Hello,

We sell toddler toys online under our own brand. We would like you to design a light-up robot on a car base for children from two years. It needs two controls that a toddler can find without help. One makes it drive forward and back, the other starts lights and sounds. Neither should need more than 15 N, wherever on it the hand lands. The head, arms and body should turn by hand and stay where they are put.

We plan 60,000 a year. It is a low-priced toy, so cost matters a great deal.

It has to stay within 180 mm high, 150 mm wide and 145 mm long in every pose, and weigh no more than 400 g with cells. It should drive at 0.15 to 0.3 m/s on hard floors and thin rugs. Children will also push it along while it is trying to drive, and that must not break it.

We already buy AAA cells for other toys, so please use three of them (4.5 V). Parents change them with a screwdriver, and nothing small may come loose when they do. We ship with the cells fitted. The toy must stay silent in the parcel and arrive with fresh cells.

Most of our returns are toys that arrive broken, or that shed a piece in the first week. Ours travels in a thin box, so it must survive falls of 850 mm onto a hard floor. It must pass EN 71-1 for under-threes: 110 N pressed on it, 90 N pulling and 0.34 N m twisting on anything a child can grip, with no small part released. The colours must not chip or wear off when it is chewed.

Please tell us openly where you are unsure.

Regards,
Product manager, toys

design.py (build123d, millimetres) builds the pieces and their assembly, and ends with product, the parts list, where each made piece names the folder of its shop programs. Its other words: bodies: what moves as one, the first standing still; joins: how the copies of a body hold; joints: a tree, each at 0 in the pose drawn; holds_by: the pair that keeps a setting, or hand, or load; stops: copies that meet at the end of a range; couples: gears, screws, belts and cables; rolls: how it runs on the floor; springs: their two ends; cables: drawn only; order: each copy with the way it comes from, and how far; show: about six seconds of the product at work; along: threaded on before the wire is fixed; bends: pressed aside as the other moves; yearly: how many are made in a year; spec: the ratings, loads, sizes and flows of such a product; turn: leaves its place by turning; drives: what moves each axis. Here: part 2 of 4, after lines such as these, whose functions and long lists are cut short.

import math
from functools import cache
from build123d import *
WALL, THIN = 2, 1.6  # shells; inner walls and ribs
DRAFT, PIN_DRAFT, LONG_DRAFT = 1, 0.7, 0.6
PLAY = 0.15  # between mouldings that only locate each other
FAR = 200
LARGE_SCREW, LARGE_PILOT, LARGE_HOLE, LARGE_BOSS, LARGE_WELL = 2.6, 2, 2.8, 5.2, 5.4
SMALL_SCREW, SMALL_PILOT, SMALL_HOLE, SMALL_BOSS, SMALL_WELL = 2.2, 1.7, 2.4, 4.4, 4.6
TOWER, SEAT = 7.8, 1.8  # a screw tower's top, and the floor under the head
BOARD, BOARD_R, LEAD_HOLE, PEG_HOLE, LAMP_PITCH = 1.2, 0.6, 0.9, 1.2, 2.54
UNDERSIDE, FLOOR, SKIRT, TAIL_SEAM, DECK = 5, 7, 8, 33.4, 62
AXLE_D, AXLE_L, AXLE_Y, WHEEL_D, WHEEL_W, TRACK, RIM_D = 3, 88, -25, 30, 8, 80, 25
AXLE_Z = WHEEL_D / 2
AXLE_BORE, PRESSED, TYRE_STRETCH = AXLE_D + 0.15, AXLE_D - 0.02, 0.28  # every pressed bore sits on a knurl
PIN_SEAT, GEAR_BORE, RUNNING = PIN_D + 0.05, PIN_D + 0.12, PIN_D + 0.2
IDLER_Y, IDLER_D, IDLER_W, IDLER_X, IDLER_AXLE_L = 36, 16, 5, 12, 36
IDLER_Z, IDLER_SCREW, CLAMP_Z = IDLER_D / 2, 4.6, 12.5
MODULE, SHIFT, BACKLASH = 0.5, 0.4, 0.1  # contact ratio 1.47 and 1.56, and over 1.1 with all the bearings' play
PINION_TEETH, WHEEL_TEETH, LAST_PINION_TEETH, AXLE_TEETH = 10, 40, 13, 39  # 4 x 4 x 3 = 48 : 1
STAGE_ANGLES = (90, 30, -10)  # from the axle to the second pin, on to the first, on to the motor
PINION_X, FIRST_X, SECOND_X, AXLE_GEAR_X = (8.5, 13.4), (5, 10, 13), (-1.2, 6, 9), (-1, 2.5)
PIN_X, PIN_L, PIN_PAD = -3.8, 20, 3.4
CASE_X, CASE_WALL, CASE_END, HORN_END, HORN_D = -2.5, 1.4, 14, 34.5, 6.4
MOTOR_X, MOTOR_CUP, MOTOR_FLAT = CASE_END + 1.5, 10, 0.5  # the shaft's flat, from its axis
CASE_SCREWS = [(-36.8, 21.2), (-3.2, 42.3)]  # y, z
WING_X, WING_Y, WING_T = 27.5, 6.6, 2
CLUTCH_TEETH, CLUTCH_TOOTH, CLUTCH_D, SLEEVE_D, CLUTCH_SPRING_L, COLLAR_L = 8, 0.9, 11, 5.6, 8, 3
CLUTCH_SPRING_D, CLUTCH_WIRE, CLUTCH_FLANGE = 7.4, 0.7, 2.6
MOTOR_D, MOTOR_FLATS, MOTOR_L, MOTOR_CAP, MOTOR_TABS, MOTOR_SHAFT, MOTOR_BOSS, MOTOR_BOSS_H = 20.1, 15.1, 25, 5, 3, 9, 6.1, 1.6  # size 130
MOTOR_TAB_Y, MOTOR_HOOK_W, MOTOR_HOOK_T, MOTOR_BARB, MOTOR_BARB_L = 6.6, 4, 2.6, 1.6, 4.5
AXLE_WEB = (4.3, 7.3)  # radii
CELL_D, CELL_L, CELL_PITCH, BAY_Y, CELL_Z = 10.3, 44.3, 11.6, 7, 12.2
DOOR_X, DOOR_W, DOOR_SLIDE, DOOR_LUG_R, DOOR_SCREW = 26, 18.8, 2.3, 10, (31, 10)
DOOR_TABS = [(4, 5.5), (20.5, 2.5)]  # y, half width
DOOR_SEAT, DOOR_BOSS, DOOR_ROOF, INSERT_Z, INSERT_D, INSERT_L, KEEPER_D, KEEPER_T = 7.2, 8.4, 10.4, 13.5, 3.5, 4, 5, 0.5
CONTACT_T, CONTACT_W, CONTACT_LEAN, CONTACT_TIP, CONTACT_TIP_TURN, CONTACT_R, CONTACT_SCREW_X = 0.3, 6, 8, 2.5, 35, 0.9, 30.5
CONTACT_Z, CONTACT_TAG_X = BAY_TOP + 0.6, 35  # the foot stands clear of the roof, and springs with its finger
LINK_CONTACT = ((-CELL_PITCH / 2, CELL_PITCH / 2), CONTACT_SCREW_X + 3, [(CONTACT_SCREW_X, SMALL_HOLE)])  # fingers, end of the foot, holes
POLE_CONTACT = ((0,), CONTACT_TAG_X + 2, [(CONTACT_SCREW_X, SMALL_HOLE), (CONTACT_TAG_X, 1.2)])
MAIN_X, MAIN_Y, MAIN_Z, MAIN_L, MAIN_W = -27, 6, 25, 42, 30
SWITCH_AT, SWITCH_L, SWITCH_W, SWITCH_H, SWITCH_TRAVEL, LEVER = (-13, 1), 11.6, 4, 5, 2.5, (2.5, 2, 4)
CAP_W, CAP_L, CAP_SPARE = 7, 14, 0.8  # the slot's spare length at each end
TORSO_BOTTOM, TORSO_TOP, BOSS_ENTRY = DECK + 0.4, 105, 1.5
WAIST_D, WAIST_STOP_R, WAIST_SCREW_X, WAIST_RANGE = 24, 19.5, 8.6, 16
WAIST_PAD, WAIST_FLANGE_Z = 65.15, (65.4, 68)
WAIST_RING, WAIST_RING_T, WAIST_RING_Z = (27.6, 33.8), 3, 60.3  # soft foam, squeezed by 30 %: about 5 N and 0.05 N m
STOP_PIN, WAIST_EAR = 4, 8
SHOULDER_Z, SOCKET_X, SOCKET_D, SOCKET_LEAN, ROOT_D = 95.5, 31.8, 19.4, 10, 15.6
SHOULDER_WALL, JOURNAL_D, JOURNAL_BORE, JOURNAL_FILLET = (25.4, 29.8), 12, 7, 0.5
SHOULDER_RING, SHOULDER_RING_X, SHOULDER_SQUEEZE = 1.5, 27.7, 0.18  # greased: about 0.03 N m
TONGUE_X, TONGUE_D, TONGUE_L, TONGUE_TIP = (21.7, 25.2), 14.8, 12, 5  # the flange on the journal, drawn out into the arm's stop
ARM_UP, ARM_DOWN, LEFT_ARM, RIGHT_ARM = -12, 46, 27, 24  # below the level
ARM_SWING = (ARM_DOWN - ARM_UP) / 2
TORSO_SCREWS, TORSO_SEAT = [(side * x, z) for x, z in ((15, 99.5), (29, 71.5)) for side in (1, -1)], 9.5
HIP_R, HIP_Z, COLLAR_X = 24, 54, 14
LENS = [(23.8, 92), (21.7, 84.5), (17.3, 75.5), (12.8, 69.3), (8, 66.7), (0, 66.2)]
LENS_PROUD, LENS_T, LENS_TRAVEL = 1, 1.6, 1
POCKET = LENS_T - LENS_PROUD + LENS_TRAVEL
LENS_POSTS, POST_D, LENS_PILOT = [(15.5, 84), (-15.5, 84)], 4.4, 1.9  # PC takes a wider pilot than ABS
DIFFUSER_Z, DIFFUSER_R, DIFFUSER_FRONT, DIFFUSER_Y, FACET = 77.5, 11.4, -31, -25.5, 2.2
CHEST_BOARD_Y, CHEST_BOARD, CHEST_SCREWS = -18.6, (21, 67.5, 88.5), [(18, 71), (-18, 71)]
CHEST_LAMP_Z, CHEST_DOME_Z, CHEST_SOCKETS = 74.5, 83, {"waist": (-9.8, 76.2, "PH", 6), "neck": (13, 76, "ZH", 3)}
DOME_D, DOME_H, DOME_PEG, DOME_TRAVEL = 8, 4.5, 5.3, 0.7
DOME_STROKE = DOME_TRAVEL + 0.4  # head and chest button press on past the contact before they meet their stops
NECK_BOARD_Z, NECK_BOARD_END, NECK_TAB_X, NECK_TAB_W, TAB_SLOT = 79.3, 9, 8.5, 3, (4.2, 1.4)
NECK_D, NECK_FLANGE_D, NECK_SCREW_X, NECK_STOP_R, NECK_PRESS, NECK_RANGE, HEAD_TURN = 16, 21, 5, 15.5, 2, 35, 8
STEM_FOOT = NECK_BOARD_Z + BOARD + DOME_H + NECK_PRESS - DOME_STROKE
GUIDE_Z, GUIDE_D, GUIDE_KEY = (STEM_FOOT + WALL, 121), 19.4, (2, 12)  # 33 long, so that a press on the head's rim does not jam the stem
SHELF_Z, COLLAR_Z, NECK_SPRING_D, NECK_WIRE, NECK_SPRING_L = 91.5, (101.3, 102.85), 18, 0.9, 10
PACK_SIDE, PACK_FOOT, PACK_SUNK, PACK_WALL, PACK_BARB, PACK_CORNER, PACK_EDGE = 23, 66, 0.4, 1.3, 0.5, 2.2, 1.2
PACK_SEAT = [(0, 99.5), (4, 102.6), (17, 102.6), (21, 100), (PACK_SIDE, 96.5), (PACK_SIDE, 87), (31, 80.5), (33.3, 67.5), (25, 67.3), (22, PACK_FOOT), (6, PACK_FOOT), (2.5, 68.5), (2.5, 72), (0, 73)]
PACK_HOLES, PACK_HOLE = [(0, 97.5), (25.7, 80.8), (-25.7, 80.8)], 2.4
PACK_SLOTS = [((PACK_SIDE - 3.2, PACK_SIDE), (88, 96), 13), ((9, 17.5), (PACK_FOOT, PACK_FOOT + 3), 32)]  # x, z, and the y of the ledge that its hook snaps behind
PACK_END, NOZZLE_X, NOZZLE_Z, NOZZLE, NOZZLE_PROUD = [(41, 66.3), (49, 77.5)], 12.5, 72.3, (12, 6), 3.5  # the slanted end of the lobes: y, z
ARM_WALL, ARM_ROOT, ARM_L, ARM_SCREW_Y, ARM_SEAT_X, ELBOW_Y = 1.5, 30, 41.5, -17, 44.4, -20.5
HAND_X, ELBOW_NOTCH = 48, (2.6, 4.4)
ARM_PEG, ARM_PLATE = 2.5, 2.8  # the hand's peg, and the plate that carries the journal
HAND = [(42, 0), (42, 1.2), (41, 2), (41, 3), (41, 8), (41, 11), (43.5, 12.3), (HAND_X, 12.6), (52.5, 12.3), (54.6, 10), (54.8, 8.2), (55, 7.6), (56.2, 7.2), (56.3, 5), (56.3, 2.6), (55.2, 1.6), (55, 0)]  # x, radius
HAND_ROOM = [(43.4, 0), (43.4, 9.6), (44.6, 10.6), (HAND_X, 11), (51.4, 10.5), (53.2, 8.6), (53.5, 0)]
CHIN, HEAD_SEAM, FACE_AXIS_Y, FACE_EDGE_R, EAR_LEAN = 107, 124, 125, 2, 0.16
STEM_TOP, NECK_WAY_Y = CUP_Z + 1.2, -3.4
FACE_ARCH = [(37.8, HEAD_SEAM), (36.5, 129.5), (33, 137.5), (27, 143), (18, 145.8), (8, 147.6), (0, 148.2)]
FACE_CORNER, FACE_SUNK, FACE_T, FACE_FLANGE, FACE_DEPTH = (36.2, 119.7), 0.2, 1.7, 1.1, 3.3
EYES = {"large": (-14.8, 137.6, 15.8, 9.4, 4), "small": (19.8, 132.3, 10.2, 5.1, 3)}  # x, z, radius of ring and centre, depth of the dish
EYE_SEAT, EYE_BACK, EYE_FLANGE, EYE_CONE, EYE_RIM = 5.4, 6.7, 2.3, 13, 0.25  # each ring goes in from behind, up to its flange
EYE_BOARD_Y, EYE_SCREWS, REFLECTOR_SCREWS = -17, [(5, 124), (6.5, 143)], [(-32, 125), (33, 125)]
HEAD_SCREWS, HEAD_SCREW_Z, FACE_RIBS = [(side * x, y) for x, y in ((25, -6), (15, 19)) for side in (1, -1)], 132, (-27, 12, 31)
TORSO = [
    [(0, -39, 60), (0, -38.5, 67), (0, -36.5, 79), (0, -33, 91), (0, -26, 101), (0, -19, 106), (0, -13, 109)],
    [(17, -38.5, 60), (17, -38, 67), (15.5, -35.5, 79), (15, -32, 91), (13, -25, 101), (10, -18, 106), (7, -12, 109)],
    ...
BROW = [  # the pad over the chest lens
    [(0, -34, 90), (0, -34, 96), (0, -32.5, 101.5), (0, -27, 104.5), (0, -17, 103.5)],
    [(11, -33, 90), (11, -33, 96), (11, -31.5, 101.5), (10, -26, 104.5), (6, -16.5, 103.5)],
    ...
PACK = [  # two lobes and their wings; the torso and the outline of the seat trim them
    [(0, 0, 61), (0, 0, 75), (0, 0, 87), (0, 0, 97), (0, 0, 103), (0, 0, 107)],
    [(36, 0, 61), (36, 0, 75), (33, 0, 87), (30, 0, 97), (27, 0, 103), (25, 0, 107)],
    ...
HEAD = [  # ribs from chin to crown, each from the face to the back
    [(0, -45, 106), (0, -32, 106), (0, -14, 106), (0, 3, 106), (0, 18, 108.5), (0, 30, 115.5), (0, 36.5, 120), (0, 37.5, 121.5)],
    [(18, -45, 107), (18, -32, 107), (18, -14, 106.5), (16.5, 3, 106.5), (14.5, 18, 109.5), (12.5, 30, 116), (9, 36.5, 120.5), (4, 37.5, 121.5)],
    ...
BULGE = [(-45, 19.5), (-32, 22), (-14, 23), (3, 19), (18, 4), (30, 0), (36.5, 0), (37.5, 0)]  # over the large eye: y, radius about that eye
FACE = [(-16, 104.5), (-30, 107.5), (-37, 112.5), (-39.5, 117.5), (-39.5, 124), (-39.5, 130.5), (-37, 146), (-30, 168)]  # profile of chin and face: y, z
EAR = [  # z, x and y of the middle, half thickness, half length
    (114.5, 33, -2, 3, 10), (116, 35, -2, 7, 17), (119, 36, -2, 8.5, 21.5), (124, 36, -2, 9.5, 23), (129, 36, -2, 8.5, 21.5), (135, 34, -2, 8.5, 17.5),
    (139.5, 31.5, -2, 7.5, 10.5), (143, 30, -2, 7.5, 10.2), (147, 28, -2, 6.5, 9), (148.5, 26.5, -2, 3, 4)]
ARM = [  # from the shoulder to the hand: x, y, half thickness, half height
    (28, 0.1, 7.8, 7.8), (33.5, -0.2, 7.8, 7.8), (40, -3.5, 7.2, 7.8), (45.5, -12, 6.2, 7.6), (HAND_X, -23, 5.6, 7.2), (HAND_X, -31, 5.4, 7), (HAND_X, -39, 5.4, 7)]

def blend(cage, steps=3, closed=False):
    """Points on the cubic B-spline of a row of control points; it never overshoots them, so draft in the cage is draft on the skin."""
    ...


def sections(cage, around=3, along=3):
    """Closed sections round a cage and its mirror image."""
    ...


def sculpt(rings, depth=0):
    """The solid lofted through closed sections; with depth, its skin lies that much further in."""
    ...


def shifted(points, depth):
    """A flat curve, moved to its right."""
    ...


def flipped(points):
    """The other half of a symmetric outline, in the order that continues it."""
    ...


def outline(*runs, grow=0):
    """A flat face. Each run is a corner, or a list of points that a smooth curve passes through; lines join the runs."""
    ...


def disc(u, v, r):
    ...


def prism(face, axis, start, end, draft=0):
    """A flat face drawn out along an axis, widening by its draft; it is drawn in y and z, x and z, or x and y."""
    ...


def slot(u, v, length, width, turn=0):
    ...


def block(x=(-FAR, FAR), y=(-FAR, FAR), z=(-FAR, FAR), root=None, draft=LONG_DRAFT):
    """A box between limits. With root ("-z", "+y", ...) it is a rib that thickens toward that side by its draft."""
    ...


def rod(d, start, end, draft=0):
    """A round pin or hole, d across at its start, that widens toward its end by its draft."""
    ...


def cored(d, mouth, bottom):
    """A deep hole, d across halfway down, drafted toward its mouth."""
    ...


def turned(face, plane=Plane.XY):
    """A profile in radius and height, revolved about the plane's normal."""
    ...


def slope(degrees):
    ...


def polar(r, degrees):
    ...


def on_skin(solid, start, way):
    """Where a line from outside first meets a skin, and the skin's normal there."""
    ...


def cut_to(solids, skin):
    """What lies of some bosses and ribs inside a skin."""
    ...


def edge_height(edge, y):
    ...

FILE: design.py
def make_cell_door():
    x, y = DOOR_SCREW
    with BuildPart() as door:
        with BuildSketch(Plane.XY.offset(UNDERSIDE)):
            with Locations((0, BAY_Y)):
                RectangleRounded(2 * (DOOR_X - PLAY), 2 * (DOOR_W - PLAY), 1)
            with Locations((DOOR_X, y)):  # the lug round the screw's boss
                Circle(DOOR_LUG_R - PLAY)
        extrude(amount=THIN)
        add(rod(7.8, (x, y, DOOR_BOSS), (x, y, UNDERSIDE), DRAFT))
        add([rod(LARGE_WELL, (x, y, DOOR_SEAT), (x, y, UNDERSIDE)), rod(2.7, (x, y, UNDERSIDE), (x, y, INSERT_Z))], mode=Mode.SUBTRACT)
        for v, half in DOOR_TABS:  # tabs that hook over the floor
            with BuildSketch(Plane.XZ.offset(-v)):
                edge = -DOOR_X + PLAY
                Polygon((edge, UNDERSIDE + 1), (edge + 1.4, UNDERSIDE + 1), (edge + 1.4, FLOOR + 1.5), (edge - 2.1, FLOOR + 1.5), (edge - 2.1, FLOOR + 0.4), (edge - 1.4, FLOOR + 0.1), (edge, FLOOR + 0.1), align=None)
            extrude(amount=half, both=True)
    return door.part


def contact_leg():
    """Length of a finger's straight part, and x where its first bend begins; the knee presses on the cell."""
    leg = (CONTACT_Z - CONTACT_R - CELL_Z) / math.cos(math.radians(CONTACT_LEAN))
    return leg, CELL_L / 2 + CONTACT_R + CONTACT_T + polar(leg, CONTACT_LEAN)[1]


def contact(fingers, end, holes):
    """A cell contact over the +x end of the bay, as it sits on its cell: a foot with its holes, and a finger at each y."""
    leg, start = contact_leg()
    first, second = 180 - CONTACT_LEAN, 180 - CONTACT_LEAN + CONTACT_TIP_TURN
    root = Vector(start, CONTACT_Z - CONTACT_R)
    knee = root + Vector(polar(leg, first + 90))
    with BuildPart() as strip:
        with BuildSketch(Plane.XZ) as finger:
            with BuildLine():
                tips = []
                for r in (CONTACT_R, CONTACT_R + CONTACT_T):
                    Line((start + 1, root.Y + r), (start, root.Y + r))
                    Line(CenterArc(root, r, 90, first - 90) @ 1, knee + Vector(polar(r, first)))
                    tips.append(PolarLine(CenterArc(knee, r, first, CONTACT_TIP_TURN) @ 1, CONTACT_TIP, second + 90) @ 1)
                Line(*tips)
                Line((start + 1, CONTACT_Z), (start + 1, CONTACT_Z + CONTACT_T))
            make_face()
        for y in fingers:
            extrude(finger.sketch.moved(Location((0, y, 0))), CONTACT_W / 2, both=True)
        with BuildSketch(Plane.XY.offset(CONTACT_Z)) as foot:
            with Locations((start + 1, 0)):
                Rectangle(end - start - 1, 2 * max(fingers) + CONTACT_W, align=(Align.MIN, Align.CENTER))
            fillet(foot.vertices().group_by(Axis.X)[-1], 1)
            for x, d in holes:
                with Locations((x, 0)):
                    Circle(d / 2, mode=Mode.SUBTRACT)
        extrude(foot.sketch, CONTACT_T)
    return strip.part


def make_link_contact():
    return contact(*LINK_CONTACT)


def make_pole_contact():  # with a solder tag
    return contact(*POLE_CONTACT)


# ---- Drive. Pieces that turn are drawn about z, which is the product's x. ----

STAGES = [(AXLE_TEETH, LAST_PINION_TEETH), (WHEEL_TEETH, PINION_TEETH), (WHEEL_TEETH, PINION_TEETH)]


def gear_centres():
    """Axle, second pin, first pin and motor, as (y, z)."""
    centres = [(AXLE_Y, AXLE_Z)]
    for teeth, angle in zip(STAGES, STAGE_ANGLES):
        dy, dz = polar(MODULE * sum(teeth) / 2, angle)
        centres.append((centres[-1][0] + dy, centres[-1][1] + dz))
    return centres


def gear_turns():
    """How far each shaft is turned, so that its pinion meshes with the wheel before it."""
    turns = [0]
    for (wheel, pinion), way in zip(STAGES, STAGE_ANGLES):
        turns.append((way + 180 + 180 / pinion - (turns[-1] - way) * wheel / pinion) % (360 / pinion))
    return turns


def spur(teeth):
    """Involute teeth of 20 degrees; pinions are shifted out, and wheels are shifted in, long in the tooth and thinned by the backlash."""
    shift, addendum, dedendum, thinning = (SHIFT, 1, 1.35, 0) if teeth < 17 else (-SHIFT, 1.1, 1.25, BACKLASH / MODULE)
    pitch, pressure = MODULE * teeth / 2, math.radians(20)
    base, root, tip = pitch * math.cos(pressure), pitch - MODULE * (dedendum - shift), pitch + MODULE * (addendum + shift)
    involute = lambda angle: math.tan(angle) - angle
    half = lambda r: math.degrees((math.pi / 2 + 2 * shift * math.tan(pressure) - thinning) / teeth + involute(pressure) - involute(math.acos(min(base / r, 1))))
    radii = [root, *(base + (tip - base) * k / 4 for k in range(5))]
    edges = []
    for k in range(teeth):
        at, following = k * 360 / teeth, (k + 1) * 360 / teeth
        up, down = ([polar(r, at + way * half(r)) for r in radii] for way in (-1, 1))
        edges += [Edge.make_spline([Vector(p) for p in up]), Edge.make_line(up[-1], down[-1]), Edge.make_spline([Vector(p) for p in down[::-1]]), Edge.make_line(down[0], polar(root, following - half(root)))]
    return Face(Wire(edges))


def shaft_bore(start, end, d=PRESSED):
    """The seat of a shaft, with a lead-in at each end."""
    r = d / 2
    return turned(outline((0, start), (r + 0.3, start), (r, start + 0.3), (r, end - 0.3), (r + 0.3, end), (0, end)))


def make_motor_pinion():
    """It slips onto the shaft's flat, so that no press fit can split it; a post of the lid keeps it there."""
    with BuildPart() as pinion:
        add(prism(spur(PINION_TEETH), "z", *PINION_X))
        add(shaft_bore(*PINION_X, PIN_SEAT) & block(x=(-FAR, MOTOR_FLAT + 0.03)), mode=Mode.SUBTRACT)
    return pinion.part


def compound_gear(pinion_teeth, start, step, end):
    with BuildPart() as gear:
        add(prism(spur(pinion_teeth), "z", start, step))
        add(prism(spur(WHEEL_TEETH), "z", step, end))
        with BuildSketch(Plane.XY.offset(step)):  # web between hub and rim
            Circle(7.6)
            Circle(4, mode=Mode.SUBTRACT)
        extrude(amount=1.3, taper=5, mode=Mode.SUBTRACT)
        add(shaft_bore(start, end, GEAR_BORE), mode=Mode.SUBTRACT)
    return gear.part


def make_first_gear():
    return compound_gear(PINION_TEETH, *FIRST_X)


def make_second_gear():
    return compound_gear(LAST_PINION_TEETH, *SECOND_X)


def clutch_teeth(start, end):
    """V ribs on the axle gear's face; they centre it on the hub, and ride out of the hub's grooves when the toy is forced along."""
    rib = prism(outline((-1.1, AXLE_GEAR_X[1]), (1.1, AXLE_GEAR_X[1]), (0, AXLE_GEAR_X[1] + CLUTCH_TOOTH)), "x", start, end)
    return [rib.rotate(Axis.Z, k * 360 / CLUTCH_TEETH) for k in range(CLUTCH_TEETH)]


def make_axle_gear():
    with BuildPart() as gear:
        add(prism(spur(AXLE_TEETH), "z", *AXLE_GEAR_X))
        add(clutch_teeth(3.4, CLUTCH_D / 2 - 0.3))
        Cylinder(SLEEVE_D / 2 + 0.1, 20, mode=Mode.SUBTRACT)
        with BuildSketch(Plane.XY.offset(AXLE_GEAR_X[0])):  # web between hub and rim
            Circle(AXLE_WEB[1])
            Circle(AXLE_WEB[0], mode=Mode.SUBTRACT)
        extrude(amount=1.7, taper=5, mode=Mode.SUBTRACT)
    return gear.part


def make_clutch_hub():
    end, face = AXLE_GEAR_X[0] - CLUTCH_SPRING_L, AXLE_GEAR_X[1]
    with BuildPart() as hub:
        add(rod(SLEEVE_D - 0.3, (0, 0, end), (0, 0, AXLE_GEAR_X[0]), DRAFT))
        add(rod(SLEEVE_D - 0.05, (0, 0, AXLE_GEAR_X[0]), (0, 0, face), PIN_DRAFT))  # the axle gear's seat
        add(rod(CLUTCH_D, (0, 0, face), (0, 0, face + CLUTCH_FLANGE)))
        chamfer(hub.edges().group_by(Axis.Z)[0], 0.3)
        add(clutch_teeth(3.2, CLUTCH_D), mode=Mode.SUBTRACT)
        add([shaft_bore(end, face + CLUTCH_FLANGE), rod(AXLE_D + 0.04, (0, 0, AXLE_GEAR_X[0] - 1), (0, 0, end), PIN_DRAFT)], mode=Mode.SUBTRACT)
    return hub.part


def make_clutch_collar():
    """The spring's seat: it is pressed along the axle's knurl until it meets the hub."""
    with BuildPart() as collar:
        with BuildSketch():
            Circle(CLUTCH_SPRING_D / 2 + 0.6)
        extrude(amount=COLLAR_L)
        add(shaft_bore(0, COLLAR_L), mode=Mode.SUBTRACT)
    return collar.part


def coil(outer, wire, length):  # the tube that a coil spring fills
    with BuildPart() as spring:
        with BuildSketch():
            Circle(outer / 2)
            Circle(outer / 2 - wire, mode=Mode.SUBTRACT)
        extrude(amount=length)
    return spring.part


def make_clutch_spring():
    return coil(CLUTCH_SPRING_D, CLUTCH_WIRE, CLUTCH_SPRING_L)


def make_drive_axle():  # drawn plain; its knurls stand up to 3.1 under the wheels and 3.2 under hub and collar
    with BuildPart() as axle:
        Cylinder(AXLE_D / 2, AXLE_L)
        chamfer(axle.edges().filter_by(GeomType.CIRCLE), 0.2)
    return axle.part


def motor_outline(grow):
    y, z = gear_centres()[3]
    return (disc(y, z, MOTOR_D / 2 + grow) & Pos(y, z) * Face.make_rect(FAR, MOTOR_FLATS + 2 * grow)).face()


def gear_lobes(grow, start, end, draft=0):
    """The room round the three wheels and the motor's nose, or a skin that far outside it."""
    lobes = [rod(2 * (MODULE * teeth / 2 + 1.1 + grow), (start, y, z), (end, y, z), draft) for (y, z), (teeth, _) in zip(gear_centres(), STAGES)]
    return lobes[0].fuse(*lobes[1:], prism(motor_outline(PLAY + grow), "x", start, end, draft)).clean()


def axle_horn(side, root):
    """The tube that carries the axle out to a wheel, and its slotted wing; then their hollows. Its bore is close enough to catch the axle when a fall bows it."""
    at = lambda x: (x, AXLE_Y, AXLE_Z)
    wing = block((root, side * (WING_X + 3)), (AXLE_Y - WING_Y - 3, AXLE_Y + WING_Y + 3), (AXLE_Z - WING_T / 2, AXLE_Z + WING_T / 2), "-x" if side > 0 else "+x")
    slots = [prism(slot(side * (WING_X + 3), AXLE_Y + way * WING_Y, 6 + LARGE_HOLE, LARGE_HOLE), "z", 0, AXLE_Z + WING_T) for way in (1, -1)]
    land = at(side * (HORN_END - 3.5))
    return [rod(HORN_D, at(side * HORN_END), at(root), PIN_DRAFT), wing], [*slots, rod(AXLE_BORE, land, at(side * HORN_END)), rod(AXLE_BORE, land, at(root - 2 * side), PIN_DRAFT)]


def motor_hook(way):
    """A hook that reaches along the motor's flank and snaps behind its end cap; then the window under its barb."""
    y, z = gear_centres()[3]
    inner, end, across = MOTOR_D / 2 + 0.1, MOTOR_X + MOTOR_L + PLAY, (z - MOTOR_HOOK_W / 2, z + MOTOR_HOOK_W / 2)
    profile = [(CASE_X, inner - MOTOR_BARB), (end + 0.5, inner - MOTOR_BARB), (end + MOTOR_BARB_L, inner + 0.3), (end + MOTOR_BARB_L, FAR), (CASE_X, FAR)]
    arm = block((CASE_X, end + MOTOR_BARB_L + 0.4), (y + way * (inner - 2), y + way * (inner + MOTOR_HOOK_T)), across, "-x") & prism(outline(*[(x, y + way * r) for x, r in profile]), "z", 0, FAR)
    return arm, block((CASE_X, end), (y + way * (inner - 2.5), y + way * inner), (across[0] - 0.3, across[1] + 0.3), "-x")


def make_gear_case():
    centres = gear_centres()
    horn, hollows = axle_horn(1, MOTOR_X)
    hooks, windows = zip(motor_hook(1), motor_hook(-1))
    with BuildPart() as case:
        add(gear_lobes(CASE_WALL, MOTOR_X, CASE_X, DRAFT))
        add(prism(motor_outline(CASE_WALL), "x", MOTOR_X + MOTOR_CUP, MOTOR_X - 1, PIN_DRAFT) & block(x=(MOTOR_X, FAR)))
        add([rod(SMALL_BOSS, (CASE_X + 8, y, z), (CASE_X, y, z), DRAFT) for y, z in CASE_SCREWS])
        add([rod(SMALL_BOSS, (PIN_X + PIN_L + 1.5, y, z), (CASE_END, y, z)) for y, z in centres[1:3]])
        add([*horn, *hooks])
        add(gear_lobes(0, CASE_END, CASE_X, LONG_DRAFT), mode=Mode.SUBTRACT)
        add(prism(motor_outline(0.05), "x", MOTOR_X, MOTOR_X + MOTOR_CUP, LONG_DRAFT), mode=Mode.SUBTRACT)
        add(rod(MOTOR_BOSS + 0.1, (CASE_END, *centres[3]), (MOTOR_X, *centres[3])), mode=Mode.SUBTRACT)
        add(windows, mode=Mode.SUBTRACT)
        add([rod(PIN_PAD, (gear[2] + 0.2, y, z), (CASE_END, y, z), LONG_DRAFT) for gear, (y, z) in zip((SECOND_X, FIRST_X), centres[1:3])])
        add([rod(PIN_SEAT, (SECOND_X[2], y, z), (PIN_X + PIN_L + 0.05, y, z)) for y, z in centres[1:3]], mode=Mode.SUBTRACT)
        add([cored(SMALL_PILOT, (CASE_X, y, z), (CASE_X + 6.5, y, z)) for y, z in CASE_SCREWS], mode=Mode.SUBTRACT)
        add(hollows, mode=Mode.SUBTRACT)
    return case.part


def make_gear_lid():
    centres, outside = gear_centres(), CASE_X - CASE_WALL
    dome = AXLE_GEAR_X[0] - CLUTCH_SPRING_L - COLLAR_L - 0.6
    horn, hollows = axle_horn(-1, outside)
    with BuildPart() as lid:
        add(gear_lobes(CASE_WALL + 0.3, outside, CASE_X))
        add([rod(SMALL_BOSS + 0.8, (outside, y, z), (CASE_X, y, z)) for y, z in CASE_SCREWS])
        add([rod(SMALL_BOSS, (PIN_X - 1.5, y, z), (CASE_X, y, z)) for y, z in centres[1:3]])
        add(rod(CLUTCH_SPRING_D + 5, (dome - CASE_WALL, *centres[0]), (outside, *centres[0]), DRAFT))
        add(horn)
        add(rod(CLUTCH_SPRING_D + 2.2, (dome, *centres[0]), (CASE_X, *centres[0]), DRAFT), mode=Mode.SUBTRACT)
        add([rod(4, (gear[0] - 0.2, y, z), (CASE_X, y, z), LONG_DRAFT) for gear, (y, z) in zip((SECOND_X, FIRST_X), centres[1:3])])
        add(rod(4.6, (PINION_X[0] - 0.3, *centres[3]), (CASE_X, *centres[3]), LONG_DRAFT))  # keeps the motor's pinion on its shaft
        add(rod(2.5, (CASE_X + 1, *centres[3]), (PINION_X[0], *centres[3]), LONG_DRAFT), mode=Mode.SUBTRACT)
        add([rod(PIN_SEAT, (FIRST_X[0], y, z), (PIN_X - 0.05, y, z)) for y, z in centres[1:3]], mode=Mode.SUBTRACT)
        add([rod(SMALL_HOLE, (outside, y, z), (CASE_X, y, z)) for y, z in CASE_SCREWS], mode=Mode.SUBTRACT)
        add(hollows, mode=Mode.SUBTRACT)
    return lid.part


def rim_line(grow=0):
    """The tyre's bed with its ridge, from the inner face outward."""
    r, w = RIM_D / 2 + grow, WHEEL_W / 2
    return [(r - 0.05, -w), (r, -1), (r + 0.5, -0.5), (r + 0.5, 0.5), (r, 1), (r - 0.05, w)]


def make_wheel():
    r, w, hub, boss = RIM_D / 2 - THIN, WHEEL_W / 2, HORN_END + 0.3 - TRACK / 2, AXLE_D / 2 + 1.9
    with BuildPart() as wheel:
        with BuildSketch(Plane.XZ):
            Polygon((0, hub), (boss - 0.1, hub), (boss, -1), (r - 0.1, -1), (r, -w), *rim_line(), (r, w), (r - 0.1, 1), (boss, 1), (boss - 0.1, w), (0, w), align=None)
        revolve(axis=Axis.Z)
        add(shaft_bore(hub, w), mode=Mode.SUBTRACT)
    return wheel.part


def make_tyre():
    bed, r, w = rim_line(-TYRE_STRETCH), WHEEL_D / 2, WHEEL_W / 2
    with BuildPart() as tyre:
        with BuildSketch(Plane.XZ):
            with BuildLine():
                Polyline((r - 0.7, -w), *bed, (r - 0.7, w))
                ThreePointArc((r - 0.7, -w), (r, 0), (r - 0.7, w))
            make_face()
        revolve(axis=Axis.Z)
    return tyre.part


def make_idler_wheel():
    r, w = IDLER_D / 2, IDLER_W / 2
    with BuildPart() as idler:
        with BuildSketch(Plane.XZ):
            with BuildLine():
                for way in (1, -1):
                    Polyline(*[(u, way * v) for u, v in ((0, 0), (0, w), (2.5, w), (2.6, 0.9), (r - 2, 0.9), (r - 1.9, w), (r - 0.5, w))])
                ThreePointArc((r - 0.5, -w), (r, 0), (r - 0.5, w))
            make_face()
        revolve(axis=Axis.Z)
        add(shaft_bore(-w, w, RUNNING), mode=Mode.SUBTRACT)
    return idler.part


def make_idler_clamp():
    """A bridge over the idler axle; its two forks carry the tail's weight."""
    half = IDLER_X - IDLER_W / 2 - 0.3
    with BuildPart() as clamp:
        with BuildSketch(Plane.XY.offset(CLAMP_Z)):
            RectangleRounded(2 * half, 10, 1.5)
            SlotCenterToCenter(2 * IDLER_SCREW, SMALL_BOSS + 1, rotation=90)
            with GridLocations(1, 2 * IDLER_SCREW, 1, 2):
                Circle(SMALL_HOLE / 2, mode=Mode.SUBTRACT)
        extrude(amount=WALL)
        add([block((side * (half - 2.1), side * (half - 0.1)), (-2.6, 2.6), (FLOOR + 0.3, CLAMP_Z), "+z") for side in (1, -1)])
        with BuildSketch(Plane.YZ):
            with Locations((0, IDLER_Z - 1.05)):
                SlotCenterToCenter(2, RUNNING, rotation=90)
        extrude(amount=half, both=True, mode=Mode.SUBTRACT)
    return clamp.part


def make_switch_cap():
    """It slides between the floor and the switch, loose on the lever, and takes that out through the floor."""
    top = MAIN_Z - SWITCH_H - 0.3
    with BuildPart() as cap:
        with BuildSketch(Plane.XY.offset(FLOOR + 0.05)):
            RectangleRounded(CAP_W, CAP_L, 1)
        extrude(amount=1.2)
        add(block((-2.05, 2.05), (-2.6, 2.6), (UNDERSIDE - 0.6, FLOOR + 0.05), "+z"))
        add(block((-2.2, 2.2), (-2.5, 2.5), (FLOOR + 1, top), "-z"))
        add(block((0.3 - LEVER[1] / 2, LEVER[1] / 2 - 0.3), (0.3 - LEVER[0] / 2, LEVER[0] / 2 - 0.3), (UNDERSIDE + 2, top), "+z"), mode=Mode.SUBTRACT)
        with BuildSketch(Plane.XY.offset(top)):  # socket for the lever
            Rectangle(LEVER[1] + 0.2, LEVER[0] + 0.2)
        extrude(amount=-LEVER[2] + 0.1, mode=Mode.SUBTRACT)
    return cap.part


# ---- Torso ----

def slab(low, high):
    """All between two levels, each drafted away from the seam of the torso halves."""
    rise = 60 * slope(LONG_DRAFT)
    return prism(outline((-60, low + rise), (0, low), (60, low + rise), (60, high - rise), (0, high), (-60, high - rise)), "x", -60, 60)


@cache
def torso_skin(depth=0):
    return sculpt(sections(TORSO[::-1]), depth)


@cache
def brow(depth=0):
    return sculpt(sections(BROW[::-1]), depth) & block(y=(-FAR, -12), z=(LENS[0][1] + 0.3 + depth, FAR))


def shoulder_socket(side, way):
    lean = Plane((side * SOCKET_X, 0, SHOULDER_Z), z_dir=(side, way * slope(DRAFT), slope(SOCKET_LEAN)))
    barrel = rod(SOCKET_D, (side * 20, 0, SHOULDER_Z), (side * 40, 0, SHOULDER_Z)).split(lean, Keep.BOTTOM)
    return barrel.fillet(0.7, barrel.edges().filter_by(GeomType.ELLIPSE))


@cache
def torso_room(depth=WALL):
    return (torso_skin(depth) + brow(depth + 0.05)) & slab(TORSO_BOTTOM + depth, TORSO_TOP - depth)


def lens_outline(grow=0):
    return outline(LENS + flipped(LENS), grow=grow)


def hexagon(r):
    return outline(*[(u, DIFFUSER_Z + v) for u, v in (polar(r, k * 60) for k in range(6))])


def tongue(turn):
    """The flange on an arm's journal and the stop that it is drawn out into, in y and z; it hangs plumb at the middle of the arm's swing."""
    root, tip = TONGUE_D / 2, TONGUE_TIP / 2
    lean = -math.degrees(math.asin((root - tip) / TONGUE_L))
    (a, b), (c, d) = polar(root, lean), (polar(tip, lean)[0], polar(tip, lean)[1] - TONGUE_L)
    edges = [Edge.make_three_point_arc((a, b), (0, root), (-a, b)), Edge.make_line((-a, b), (-c, d)), Edge.make_three_point_arc((-c, d), (0, -TONGUE_L - tip), (c, d)), Edge.make_line((c, d), (a, b))]
    return Rot(0, 0, turn) * Face(Wire(edges))


def shoulder_bearing(side):
    """The journal's bore, and the friction ring's groove, which is eased at the seam so that the halves do not pinch the ring."""
    inner, outer = SHOULDER_WALL
    r, groove, flanks = JOURNAL_D / 2 + PLAY, JOURNAL_D / 2 + SHOULDER_RING - SHOULDER_SQUEEZE, (SHOULDER_RING_X - 0.95, SHOULDER_RING_X + 0.95)
    bore = outline((0, inner - 0.2), (r + 0.5, inner - 0.2), (r, inner + 0.3), (r, flanks[0]), (groove, flanks[0]), (groove, flanks[1]), (r, flanks[1]), (r, outer - 0.3), (r + 0.5, outer + 0.2), (0, outer + 0.2))
    ease = [(0, groove + 0.3), polar(groove - 0.1, 60), polar(groove - 0.1, -60), (0, -groove - 0.3)]
    return turned(bore, Plane((0, 0, SHOULDER_Z), z_dir=(side, 0, 0))) + prism(Pos(0, SHOULDER_Z) * outline(*ease, *flipped(ease)), "x", side * flanks[0], side * flanks[1])

def torso_half(way):
    """What the front (-1) and the rear (1) share: skin, sockets, bearings for waist and arms, the arms' stops, and the seats of the neck's guide."""
    root, wall_y = "+y" if way > 0 else "-y", (0, way * 42)
    inner, outer = SHOULDER_WALL
    stop_z, stop_y = polar(TONGUE_L, ARM_SWING)
    ribs = [block((-14.5, 14.5), wall_y, (TORSO_BOTTOM, WAIST_PAD), root), block((-12.5, 12.5), wall_y, (SHELF_Z - 0.11 - THIN, SHELF_Z - 0.11), root)]
    for side in (1, -1):
        stop = block((side * (TONGUE_X[0] + 0.2), side * (inner + 0.8)), (way * (stop_y + 1.7), way * 32), (SHOULDER_Z - stop_z - 1.5, SHOULDER_Z - stop_z + 1.8), root)
        ribs += [block((side * inner, side * 45), wall_y, (SHOULDER_Z - TONGUE_D / 2 - 1.4, TORSO_TOP), root), block((side * (outer - 1), side * 45), wall_y, (SHOULDER_Z - SOCKET_D / 2, SHOULDER_Z), root),
                 stop - prism(Pos(0, SHOULDER_Z) * tongue(way * ARM_SWING), "x", -FAR, FAR)]
    at = lambda x: (x, 0, SHOULDER_Z)
    with BuildPart() as half:
        add(torso_skin())
        add(cut_to([prism(disc(0, HIP_Z, HIP_R), "x", side * 26, side * 60) for side in (1, -1)], torso_skin(-0.25)))
        add(slab(TORSO_BOTTOM, TORSO_TOP), mode=Mode.INTERSECT)
        add([shoulder_socket(1, way), shoulder_socket(-1, way)] + ([brow()] if way < 0 else []))
        split(bisect_by=Plane.XZ, keep=Keep.TOP if way < 0 else Keep.BOTTOM)
        add(torso_room().cut(*ribs, *(front_fittings() if way < 0 else rear_fittings())), mode=Mode.SUBTRACT)
        for side in (1, -1):
            add(shoulder_bearing(side), mode=Mode.SUBTRACT)
            for d, floor, out, flare in ((ROOT_D + 0.6, outer, side, 8), (TONGUE_D + 0.6, inner, -side, 0)):
                drafted = Plane(at(side * floor), z_dir=(out, -way * slope(LONG_DRAFT), 0))
                add(rod(d, at(side * floor - 0.2 * out), at(side * floor + 5 * out), flare).split(drafted, Keep.TOP), mode=Mode.SUBTRACT)
        add([rod(WAIST_D + 0.3, (0, 0, DECK), (0, 0, WAIST_PAD + 1)), rod(GUIDE_D + 0.1, (0, 0, SHELF_Z - 3), (0, 0, TORSO_TOP + 1))], mode=Mode.SUBTRACT)
    return half.part


def front_fittings():
    """Screw bosses, the lens pocket's back, the board's posts, and the wings that lead a push on the face from the shelf into the side walls."""
    pocket = prism(lens_outline(0.3 + THIN), "y", -10, -42, LONG_DRAFT) - torso_skin(POCKET + THIN)
    webs = [block((x - 1.7, x + 1.7), (-42, 0), (z, TORSO_TOP), "-y") for x, z in TORSO_SCREWS[:2]]
    wings = block((-45, 45), (-42, -TONGUE_D / 2 - 2), (SHELF_Z - 1.5, SHELF_Z - 0.3), "-y")
    return [pocket, wings, *(rod(LARGE_BOSS, (x, 0, z), (x, -42, z), DRAFT) for x, z in TORSO_SCREWS), *webs, *(rod(SMALL_BOSS, (x, CHEST_BOARD_Y, z), (x, -42, z), DRAFT) for x, z in CHEST_SCREWS),
            *(rod(POST_D + 3.2, (x, DIFFUSER_Y, z), (x, -42, z), DRAFT) for x, z in LENS_POSTS)]


def rear_fittings():
    """Screw towers, the stops of waist and neck, the lip over the waist's flange, the ribs that hold the neck board, and the ledges for the backpack's hooks."""
    lip = WAIST_FLANGE_Z[1] + 0.3
    fittings = [rod(TOWER, (x, 0, z), (x, 42, z), DRAFT) for x, z in TORSO_SCREWS]
    fittings += [block((-STOP_PIN / 2, STOP_PIN / 2), (WAIST_D / 2 + 3.3, 42), (TORSO_BOTTOM, lip + 0.5), "+y"), block((-6, 6), (WAIST_D / 2 - 1, 42), (lip, lip + 1.2), "+y")]
    neck = polar(NECK_STOP_R, NECK_RANGE)[1] + STOP_PIN / 2
    (_, flank_z, flank_y), (foot_x, _, foot_y) = PACK_SLOTS
    for side in (1, -1):
        fittings += [block((side * neck, side * (neck + 2.2)), (9, 42), (STEM_FOOT - NECK_PRESS - 0.2, SHELF_Z - 1), "+y"),
                     block((side * (NECK_TAB_X - 0.6), side * (NECK_TAB_X + 0.6)), (NECK_BOARD_END - 6, 42), (NECK_BOARD_Z - 2.8, NECK_BOARD_Z + BOARD + 2.5), "+y"),
                     block((side * (PACK_SIDE - 0.5), side * (SHOULDER_WALL[0] + 1)), (flank_y, 42), (flank_z[0] + 0.4, flank_z[1] - 0.4), "+y"),
                     block([side * x for x in (foot_x[0] + 0.4, foot_x[1] - 0.4)], (foot_y, 42), (TORSO_BOTTOM + 1, PACK_FOOT + 0.5), "+y")]
    return fittings


def make_torso_front():
    with BuildPart() as front:
        add(torso_half(-1))
        add([rod(LARGE_BOSS, (x, 0, z), (x, BOSS_ENTRY, z)) for x, z in TORSO_SCREWS])
        add(prism(lens_outline(0.2), "y", -13, -42, LONG_DRAFT) - torso_skin(POCKET), mode=Mode.SUBTRACT)
        add(prism(hexagon(DIFFUSER_R + 0.4), "y", -42, -26), mode=Mode.SUBTRACT)
        add([rod(POST_D + 0.4, (x, DIFFUSER_Y, z), (x, -40, z), DRAFT) for x, z in LENS_POSTS], mode=Mode.SUBTRACT)
        add([cored(LARGE_PILOT, (x, BOSS_ENTRY, z), (x, -16, z)) for x, z in TORSO_SCREWS], mode=Mode.SUBTRACT)
        add([cored(SMALL_PILOT, (x, CHEST_BOARD_Y, z), (x, CHEST_BOARD_Y - 10, z)) for x, z in CHEST_SCREWS], mode=Mode.SUBTRACT)
        add(block((-GUIDE_KEY[0] / 2 - 0.1, GUIDE_KEY[0] / 2 + 0.1), (-GUIDE_KEY[1] - 0.3, 0), (SHELF_Z - 3, SHELF_Z + 1)), mode=Mode.SUBTRACT)  # for the guide's key
    return front.part


def pack_openings():
    """The three holes and four slots in the back."""
    holes = [prism(disc(x, z, PACK_HOLE / 2), "y", 14, 45, DRAFT) - torso_skin(WALL + 0.6) for x, z in PACK_HOLES]
    return holes + [block([side * u for u in x], (ledge - 0.2, 45), z, "+y") for x, z, ledge in PACK_SLOTS for side in (1, -1)]


@cache
def pack_outline(depth=0):
    """The backpack's seat, or a line that far inside it."""
    with BuildSketch(mode=Mode.PRIVATE) as seat:
        add(outline(*PACK_SEAT, *flipped(PACK_SEAT)))
        fillet(seat.vertices(), PACK_CORNER)
    return Face(seat.face().outer_wire().offset_2d(-depth)) if depth else seat.face()


def make_torso_rear():
    low, high = NECK_BOARD_Z, NECK_BOARD_Z + BOARD + 0.4
    jaws = outline((0, low - 3.6), (NECK_BOARD_END - 2.5, low), (NECK_BOARD_END + 0.4, low), (NECK_BOARD_END + 0.4, high), (NECK_BOARD_END - 2.5, high), (0, high + 2.6))
    with BuildPart() as rear:
        add(torso_half(1))
        add(prism(pack_outline(), "y", 10, 45) - torso_skin(PACK_SUNK), mode=Mode.SUBTRACT)
        add([block((side * COLLAR_X - 0.3, side * COLLAR_X + 0.3), (10, 30), (102, TORSO_TOP + 1)) - torso_skin(0.3) for side in (1, -1)], mode=Mode.SUBTRACT)
        for x, z in TORSO_SCREWS:
            add([rod(LARGE_WELL, (x, TORSO_SEAT, z), (x, 42, z), DRAFT), rod(LARGE_HOLE, (x, TORSO_SEAT, z), (x, 0, z), DRAFT), rod(LARGE_BOSS + 0.2, (x, 0, z), (x, BOSS_ENTRY, z))], mode=Mode.SUBTRACT)
        add(pack_openings(), mode=Mode.SUBTRACT)
        add(prism(jaws, "x", -NECK_TAB_X - 1, NECK_TAB_X + 1), mode=Mode.SUBTRACT)  # they gather the neck board's end as the torso closes
    return rear.part


@cache
def pack_rim(depth=0):
    """The seat's outline, drawn out rearward with draft, or a skin that far inside it."""
    front = Plane.XZ.offset(-9) * pack_outline(0.05 + depth)
    return Solid.extrude_taper(front if front.normal_at().Y > 0 else -front, Vector(0, 48, 0), LONG_DRAFT)


def before_end(depth=0):
    """All that lies so far inside the slanted end of the backpack's lobes."""
    low, high = (Vector(p) for p in shifted(PACK_END, -depth))
    low, high = low - 2 * (high - low), high + 3 * (high - low)
    return prism(outline((low.X, low.Y), (high.X, high.Y), (0, high.Y), (0, low.Y)), "x", -60, 60)


@cache
def pack_skin(depth=0):
    solid = (sculpt(sections(PACK), depth) & before_end(depth) & pack_rim(depth)).solid()
    return solid if depth else solid.fillet(PACK_EDGE, solid.faces().filter_by(GeomType.BSPLINE).sort_by(SortBy.AREA)[-1].edges())


def pack_hooks(side):
    """Two strips of the rim run on into their slots, and end in a barb with a lead-in."""
    (flank_x, flank_z, flank_y), (foot_x, foot_z, foot_y) = PACK_SLOTS
    wall = pack_rim() - pack_rim(PACK_WALL)
    barb = lambda ledge: [(-0.9, ledge - 0.1), (PACK_BARB, ledge - 0.1), (PACK_BARB, ledge - 0.7), (-0.6, ledge - 2.8), (-0.9, ledge - 2.8)]  # outward from the slot's edge, y
    across = (flank_z[0] + 0.5, flank_z[1] - 0.5)
    flank = block((side * 18, side * 26), (flank_y - 2.8, 27), across, "+y") & wall
    flank_barb = prism(outline(*[(side * (PACK_SIDE + out), y) for out, y in barb(flank_y)]), "z", across[0] + 0.3, across[1] - 0.3)
    across = (side * (foot_x[0] + 0.5), side * (foot_x[1] - 0.5))
    foot = block(across, (foot_y - 2.8, 39.5), (PACK_FOOT - 2, PACK_FOOT + 4), "+y") & wall
    foot_barb = prism(outline(*[(y, PACK_FOOT - out) for out, y in barb(foot_y)]), "x", across[0] + 0.3 * side, across[1] - 0.3 * side)
    return [flank & sculpt(sections(PACK), PACK_WALL / 2), flank_barb, foot, foot_barb]


def wing_edges():
    """What is taken off the wings where they would run out to a knife edge on the torso."""
    return [prism(outline((0, 60), (24.4, 60), (19.8, 85), (0, 85)), "x", side * 28, side * 60) for side in (1, -1)]


def nozzle_outline(grow=0, x=0):
    return slot(x, NOZZLE_Z, NOZZLE[0] + 2 * grow, NOZZLE[1] + 2 * grow)


def make_backpack():
    bosses = [rod(PACK_HOLE + 0.7, (x, 20, z), (x, 50, z), DRAFT) for x, z in PACK_HOLES]
    tips = [(x, on_skin(torso_skin(), (x, FAR, z), (0, -1, 0))[0].Y, z) for x, z in PACK_HOLES]
    with BuildPart() as pack:
        add(pack_skin())
        add(pack_skin(PACK_WALL).cut(*bosses), mode=Mode.SUBTRACT)
        add([torso_skin(PACK_SUNK - 0.05), *wing_edges()], mode=Mode.SUBTRACT)
        add([rod(PACK_HOLE - 0.1, (x, y - 3, z), (x, y + 1, z), DRAFT) for x, y, z in tips])  # pegs
        add(pack_hooks(1) + pack_hooks(-1))
        add([prism(nozzle_outline(0.05, side * NOZZLE_X), "y", 39, 55) for side in (1, -1)], mode=Mode.SUBTRACT)
    return pack.part


def make_pack_nozzle():
    """A dished cap that comes through the backpack's end from inside, up to its flange."""
    with BuildPart() as nozzle:
        add(prism(nozzle_outline(), "y", 39, 58, -LONG_DRAFT) & before_end(-NOZZLE_PROUD))
        fillet(nozzle.faces().sort_by(Axis.Y)[-1].edges(), 0.4)
        add(prism(nozzle_outline(1), "y", 30, 55) & before_end(PACK_WALL))
        add(before_end(PACK_WALL + 1), mode=Mode.SUBTRACT)
        add(prism(nozzle_outline(-1.1), "y", 36, 58, -LONG_DRAFT) & before_end(1.7 - NOZZLE_PROUD), mode=Mode.SUBTRACT)
        add(prism(nozzle_outline(-1.5), "y", 45, 58) - before_end(0.6 - NOZZLE_PROUD), mode=Mode.SUBTRACT)
    return nozzle.part


def make_chest_lens():
    with BuildPart() as lens:
        add(prism(lens_outline(), "y", -42, -14) & torso_skin(-LENS_PROUD))
        add(torso_skin(LENS_T - LENS_PROUD), mode=Mode.SUBTRACT)
        add(cut_to([rod(POST_D, (x, DIFFUSER_Y, z), (x, -40, z), DRAFT) for x, z in LENS_POSTS], torso_skin()))
        add([cored(LENS_PILOT, (x, DIFFUSER_Y, z), (x, DIFFUSER_Y - 5.8, z)) for x, z in LENS_POSTS], mode=Mode.SUBTRACT)
    return lens.part


def make_diffuser():
    """A hexagonal cap of small pyramids over the chest lamp; it rides on the lens and presses the dome."""
    face, back, reach = DIFFUSER_FRONT + 0.7, DIFFUSER_Y + THIN, 4
    cells = [(FACET * (i + j / 2), DIFFUSER_Z + FACET * j * math.sqrt(3) / 2) for i in range(-reach, reach + 1) for j in range(-reach, reach + 1) if abs(i + j) <= reach]
    with BuildPart() as facet:
        with BuildSketch():
            RegularPolygon(FACET / 2 - 0.05, 6, major_radius=False, rotation=30)
        extrude(amount=face - DIFFUSER_FRONT, taper=50)
    with BuildPart() as diffuser:
        add(prism(hexagon(DIFFUSER_R - 0.2), "y", face, DIFFUSER_Y, DRAFT))
        with Locations(*[Plane((x, face, z), x_dir=(1, 0, 0), z_dir=(0, -1, 0)).location for x, z in cells]):
            add(facet.part)
        add([prism(hexagon(DIFFUSER_R + 0.4), "y", DIFFUSER_Y, back), prism(slot(0, LENS_POSTS[0][1], 2 * LENS_POSTS[0][0] + 6, 6), "y", DIFFUSER_Y, back)])
        add(prism(hexagon(DIFFUSER_R - 1.8), "y", face + 1.2, back, DRAFT), mode=Mode.SUBTRACT)
        add(rod(3, (0, CHEST_BOARD_Y - DOME_H + DOME_STROKE - LENS_TRAVEL, CHEST_DOME_Z), (0, face + 1, CHEST_DOME_Z), DRAFT))  # it preloads the dome
        add([rod(SMALL_HOLE, (x, DIFFUSER_Y, z), (x, back, z)) for x, z in LENS_POSTS], mode=Mode.SUBTRACT)
    return diffuser.part


def make_waist_spigot():
    low, top = WAIST_FLANGE_Z
    with BuildPart() as spigot:
        add(rod(WAIST_D - 0.05, (0, 0, DECK), (0, 0, low), LONG_DRAFT))
        chamfer(spigot.edges().group_by(Axis.Z)[0], 0.3)
        with BuildSketch(Plane.XY.offset(low)):  # flange, with two ears that the torso's stop swings between
            for side in (1, -1):
                with Locations(Rot(0, 0, -side * WAIST_RANGE) * Pos(side * (STOP_PIN / 2 + WAIST_EAR / 2 + 0.03), 0)):
                    Rectangle(WAIST_EAR, FAR, align=(Align.CENTER, Align.MIN))
            Circle(WAIST_STOP_R, mode=Mode.INTERSECT)
            Circle(WAIST_D / 2 + 3)
        extrude(amount=top - low)
        add(rod(WAIST_D - 2 * WALL - 0.6, (0, 0, DECK), (0, 0, top), DRAFT), mode=Mode.SUBTRACT)
        add([rod(LARGE_BOSS, (side * WAIST_SCREW_X, 0, top), (side * WAIST_SCREW_X, 0, DECK), DRAFT) for side in (1, -1)])
        add([rod(LARGE_PILOT, (side * WAIST_SCREW_X, 0, DECK), (side * WAIST_SCREW_X, 0, top)) for side in (1, -1)], mode=Mode.SUBTRACT)
    return spigot.part


def make_waist_ring():  # drawn at its free thickness
    with BuildPart() as ring:
        with BuildSketch():
            Circle(WAIST_RING[1] / 2)
            Circle(WAIST_RING[0] / 2, mode=Mode.SUBTRACT)
        extrude(amount=WAIST_RING_T)
    return ring.part


def stem_d(z):
    return NECK_D - 2 * (z - GUIDE_Z[0]) * slope(LONG_DRAFT)


def make_neck_stem():
    """A tube with a web across it: the web presses the dome, and the neck lead's plug passes beside it."""
    flange = GUIDE_Z[0]
    posts = [(side * NECK_SCREW_X, 0) for side in (1, -1)]
    web = block((-NECK_D, NECK_D), (-0.65, 0.65), (STEM_FOOT, STEM_TOP), "+z", 0.55)
    bore = rod(NECK_D - 2.5, (0, 0, STEM_FOOT), (0, 0, STEM_TOP), -LONG_DRAFT).cut(web, *(rod(SMALL_BOSS, (*at, STEM_TOP - 8), (*at, STEM_TOP), LONG_DRAFT) for at in posts))
    with BuildPart() as stem:
        with BuildSketch(Plane.XY.offset(STEM_FOOT)):  # flange, with a tongue that swings between the torso's stops
            Circle(NECK_FLANGE_D / 2)
            gusset = [(NECK_FLANGE_D / 2 - 1.5, 0), (STOP_PIN / 2 - 0.1, NECK_STOP_R)]
            Polygon(*gusset, *flipped(gusset), align=None)
            with Locations((0, NECK_STOP_R)):
                Circle(STOP_PIN / 2)
        extrude(amount=flange - STEM_FOOT)
        add(rod(NECK_D, (0, 0, flange), (0, 0, STEM_TOP), -LONG_DRAFT))
        add(bore, mode=Mode.SUBTRACT)
        add([cored(SMALL_PILOT, (*at, STEM_TOP), (*at, STEM_TOP - 6.5)) for at in posts], mode=Mode.SUBTRACT)
    return stem.part


def make_neck_guide():
    """The stem's sleeve, held between the torso's shelf and its roof; it reaches up into the head and carries the spring."""
    (foot, top), (low, high), (key, reach) = GUIDE_Z, COLLAR_Z, GUIDE_KEY
    with BuildPart() as guide:
        add([rod(GUIDE_D - 0.2, (0, 0, foot), (0, 0, SHELF_Z), DRAFT), rod(GUIDE_D + 1.4, (0, 0, SHELF_Z), (0, 0, low), DRAFT)])
        add([rod(GUIDE_D + 2.6, (0, 0, low), (0, 0, high), -2 * DRAFT), rod(GUIDE_D - 0.05, (0, 0, high), (0, 0, top), -DRAFT)])
        add(block((-key / 2, key / 2), (-reach, -NECK_D / 2 - 1), (SHELF_Z - 2.5, low), "+z"))
        add(rod(NECK_D + 0.25, (0, 0, foot), (0, 0, top), -LONG_DRAFT), mode=Mode.SUBTRACT)
    return guide.part


def make_neck_spring():
    return coil(NECK_SPRING_D, NECK_WIRE, NECK_SPRING_L)


# ---- Arms: the left one, level, with its shoulder's axis along x ----

@cache
def arm_skin(depth=0):
    rows, rings = blend(ARM), []
    for i, (x, y, across, high) in enumerate(rows):
        before, after = rows[max(i - 1, 0)], rows[min(i + 1, len(rows) - 1)]
        out = Vector(before[1] - after[1], after[0] - before[0]).normalized()
        rings.append([Vector(x, y) + out * polar(across - depth, k * 22.5 + 11)[0] + Vector(0, 0, polar(high - depth, k * 22.5 + 11)[1]) for k in range(16)])
    return sculpt(rings)


def hand(profile):
    """A barrel about x, from (x, radius) points."""
    points = [(r, x) for x, r in blend(profile, 2)]
    return turned(outline(points), Plane((0, -ARM_L, 0), x_dir=(0, -1, 0), z_dir=(1, 0, 0)))


@cache
def arm_room():
    return (arm_skin(ARM_WALL) + hand(HAND_ROOM)) & block(x=(ARM_ROOT + ARM_PLATE, FAR))


def inner_side():
    """All on the body's side of the arm's seam, and its root."""
    root = ARM_ROOT + ARM_PLATE
    seam = [(x, y) for x, y, _, _ in blend(ARM) if x > root + 1 and y > -32]
    return prism(outline((0, 20), (root, 20), [(root, seam[0][1] + 0.3), *seam], (HAND_X, -70), (0, -70)), "z", -20, 20)


@cache
def arm_shell():
    with BuildPart() as arm:
        add(arm_skin() & block(x=(ARM_ROOT, FAR)))
        notch = block((HAND_X, FAR), (ELBOW_Y - ELBOW_NOTCH[0], ELBOW_Y), (-ELBOW_NOTCH[1] / 2, ELBOW_NOTCH[1] / 2))
        add((block(y=(ELBOW_Y - 0.4, ELBOW_Y + 0.4)) + notch) - arm_skin(0.3), mode=Mode.SUBTRACT)
        add(hand(HAND))
        add(arm_room(), mode=Mode.SUBTRACT)
    return arm.part


def journal():
    """Journal and stop flange, in one piece with the arm; two slides form the neck between them."""
    start, end = TONGUE_X
    r, lean = JOURNAL_D / 2, 1.5
    with BuildSketch(mode=Mode.PRIVATE) as neck:
        Polygon((r, end), (r + 10, end - 10 * slope(lean)), (r + 10, ARM_ROOT + 10 * slope(lean)), (r, ARM_ROOT), align=None)
        fillet(neck.vertices().group_by(Axis.X)[0], JOURNAL_FILLET)
    blank = [prism(tongue(-ARM_UP - ARM_SWING), "x", end, start, -PIN_DRAFT), rod(JOURNAL_D + 2, (end, 0, 0), (ARM_ROOT + 1, 0, 0))]
    return blank, turned(neck.face(), Plane.YZ)


def make_left_inner_arm():
    at, peg = lambda x: (x, ARM_SCREW_Y, 0), lambda x: (x, -ARM_L, 0)
    blank, neck = journal()
    with BuildPart() as inner:
        add(arm_shell() & inner_side())
        add(cut_to([rod(SMALL_WELL + 2.6, at(ARM_SEAT_X + SEAT), at(36), DRAFT)], arm_skin(0.7)))
        add([rod(5, peg(HAND_X), peg(HAND_ROOM[0][0] - 0.3), DRAFT), *blank])
        add([neck, rod(JOURNAL_BORE, (ARM_ROOT + 0.5, 0, 0), (TONGUE_X[0], 0, 0), DRAFT)], mode=Mode.SUBTRACT)
        add([rod(SMALL_WELL, at(ARM_SEAT_X), at(36), DRAFT), rod(SMALL_HOLE, at(ARM_SEAT_X), at(HAND_X))], mode=Mode.SUBTRACT)
        add(rod(ARM_PEG + 0.15, peg(HAND_ROOM[0][0] + 0.4), peg(HAND_X), DRAFT), mode=Mode.SUBTRACT)
    return inner.part


def make_left_outer_arm():
    at, peg = lambda x: (x, ARM_SCREW_Y, 0), lambda x: (x, -ARM_L, 0)
    with BuildPart() as outer:
        add(arm_shell() - inner_side())
        add(cut_to([rod(SMALL_BOSS, at(ARM_SEAT_X + SEAT), at(60), DRAFT)], arm_skin(0.7)))
        add([rod(3.6, peg(HAND_X), peg(HAND_ROOM[-1][0] + 0.3), DRAFT), rod(ARM_PEG, peg(HAND_X - 3.5), peg(HAND_X))])
        add(rod(SMALL_PILOT, at(ARM_SEAT_X), at(ARM_SEAT_X + 7)), mode=Mode.SUBTRACT)
    return outer.part


def make_right_inner_arm():
    return mirror(make_left_inner_arm(), about=Plane.YZ)


def make_right_outer_arm():
    return mirror(make_left_outer_arm(), about=Plane.YZ)


# ---- Head, looking straight ahead ----

@cache
def skull(depth=0):
    """The head's loft, swelling smoothly over the large eye."""
    x, z, soft = *EYES["large"][:2], 3
    rings = []
    for ring, (_, r) in zip(sections(HEAD, 4), blend(BULGE)):
        rays = [Vector(p.X - x, 0, p.Z - z) for p in ring]
        reach = [max(ray.length, r) + max(soft - abs(ray.length - r), 0) ** 2 / (4 * soft) for ray in rays]
        rings.append([p + ray * (far / ray.length - 1) if p.Z > HEAD_SEAM + 2 else p for p, ray, far in zip(ring, rays, reach)])
    return sculpt(rings, depth)


@cache
def behind_face(depth=0):
    """All that lies so far behind the bowed surface of face and chin."""
    profile = [(FACE_AXIS_Y - y, z) for y, z in shifted(blend(FACE, 2), depth)]
    return turned(outline(profile, (0, profile[-1][1]), (0, profile[0][1])), Plane((0, FACE_AXIS_Y, 0)))


def ear(side, depth=0):
    rows = [row for row in blend(EAR) if EAR[0][0] + depth <= row[0] + 0.01 and row[0] - 0.01 <= EAR[-1][0] - depth]
    ovals = [[(polar(a - depth, turn)[0], polar(b - 1.3 * depth, turn)[1]) for turn in range(180, 540, 15)] for _, _, _, a, b in rows]
    return sculpt([[Vector(side * (x + u - EAR_LEAN * v), y + v, z) for u, v in oval] for (z, x, y, _, _), oval in zip(rows, ovals)])


@cache
def head_skin(depth=0):
    solid = (skull(depth) & behind_face(depth)).solid()
    if not depth:
        solid = solid.fillet(FACE_EDGE_R, solid.faces().filter_by(GeomType.REVOLUTION).edges())
    return solid.fuse(ear(1, depth), ear(-1, depth)) & block(z=(CHIN + depth, FAR))


def face_arch(grow=0):
    return outline(FACE_ARCH + flipped(FACE_ARCH), (-FACE_CORNER[0], FACE_CORNER[1]), FACE_CORNER, grow=grow)


def face_outline(grow=0):
    """The arch, and the large eye that rises above it."""
    x, z, r = EYES["large"][:3]
    return (face_arch(grow) + (disc(x, z, r + EYE_RIM + grow) & Pos(0, z + FAR / 2) * Face.make_rect(FAR, FAR))).face()


def face_y(x, z, depth):
    return on_skin(behind_face(depth), (x, -FAR, z), (0, 1, 0))[0].Y


@cache
def eye_plane(name):
    point, normal = on_skin(behind_face(), (EYES[name][0], -FAR, EYES[name][1]), (0, 1, 0))
    return Plane(point, x_dir=Vector(0, 0, 1).cross(normal), z_dir=normal)


def head_half(fittings, z):
    with BuildPart() as half:
        add(head_skin() & block(z=z))
        add(head_skin(WALL).cut(*fittings), mode=Mode.SUBTRACT)
        add(prism(face_outline(), "y", -50, -25) - behind_face(WALL + 0.3), mode=Mode.SUBTRACT)
    return half.part


def face_webs(tip, root):
    """Two webs on the front screws' towers. They stand behind the eyes' reflector and take a push on the face; each has a lead-in."""
    front, way = EYE_BOARD_Y + 0.2, 1 if root > tip else -1
    lead_in = prism(outline((front + 1.5, tip - way * 0.1), (front - 1, tip - way * 0.1), (front - 1, tip + way * 4)), "x", -FAR, FAR)
    return [block((x - 0.7, x + 0.7), (front, y), (tip, root), "+z" if way > 0 else "-z") - lead_in for x, y in HEAD_SCREWS[:2]]


def make_head_shell():
    fittings = [rod(LARGE_BOSS, (x, y, HEAD_SCREW_Z), (x, y, 160), DRAFT) for x, y in HEAD_SCREWS] + face_webs(HEAD_SCREW_Z + 2, 160)
    for x in FACE_RIBS[1:]:  # they back the face plate's upper flange
        top = edge_height(FACE_ARCH[::-1], x) + FACE_FLANGE
        fittings.append(block((x - 0.6, x + 0.6), (face_y(x + 0.7, top + 0.3, FACE_DEPTH) + 0.25, -26), (top - 1.6, 160), "+z"))
    with BuildPart() as shell:
        add(head_half(fittings, (HEAD_SEAM, FAR)))
        add([cored(LARGE_PILOT, (x, y, HEAD_SCREW_Z), (x, y, HEAD_SCREW_Z + (15.5 if y < 0 else 13))) for x, y in HEAD_SCREWS], mode=Mode.SUBTRACT)
    return shell.part
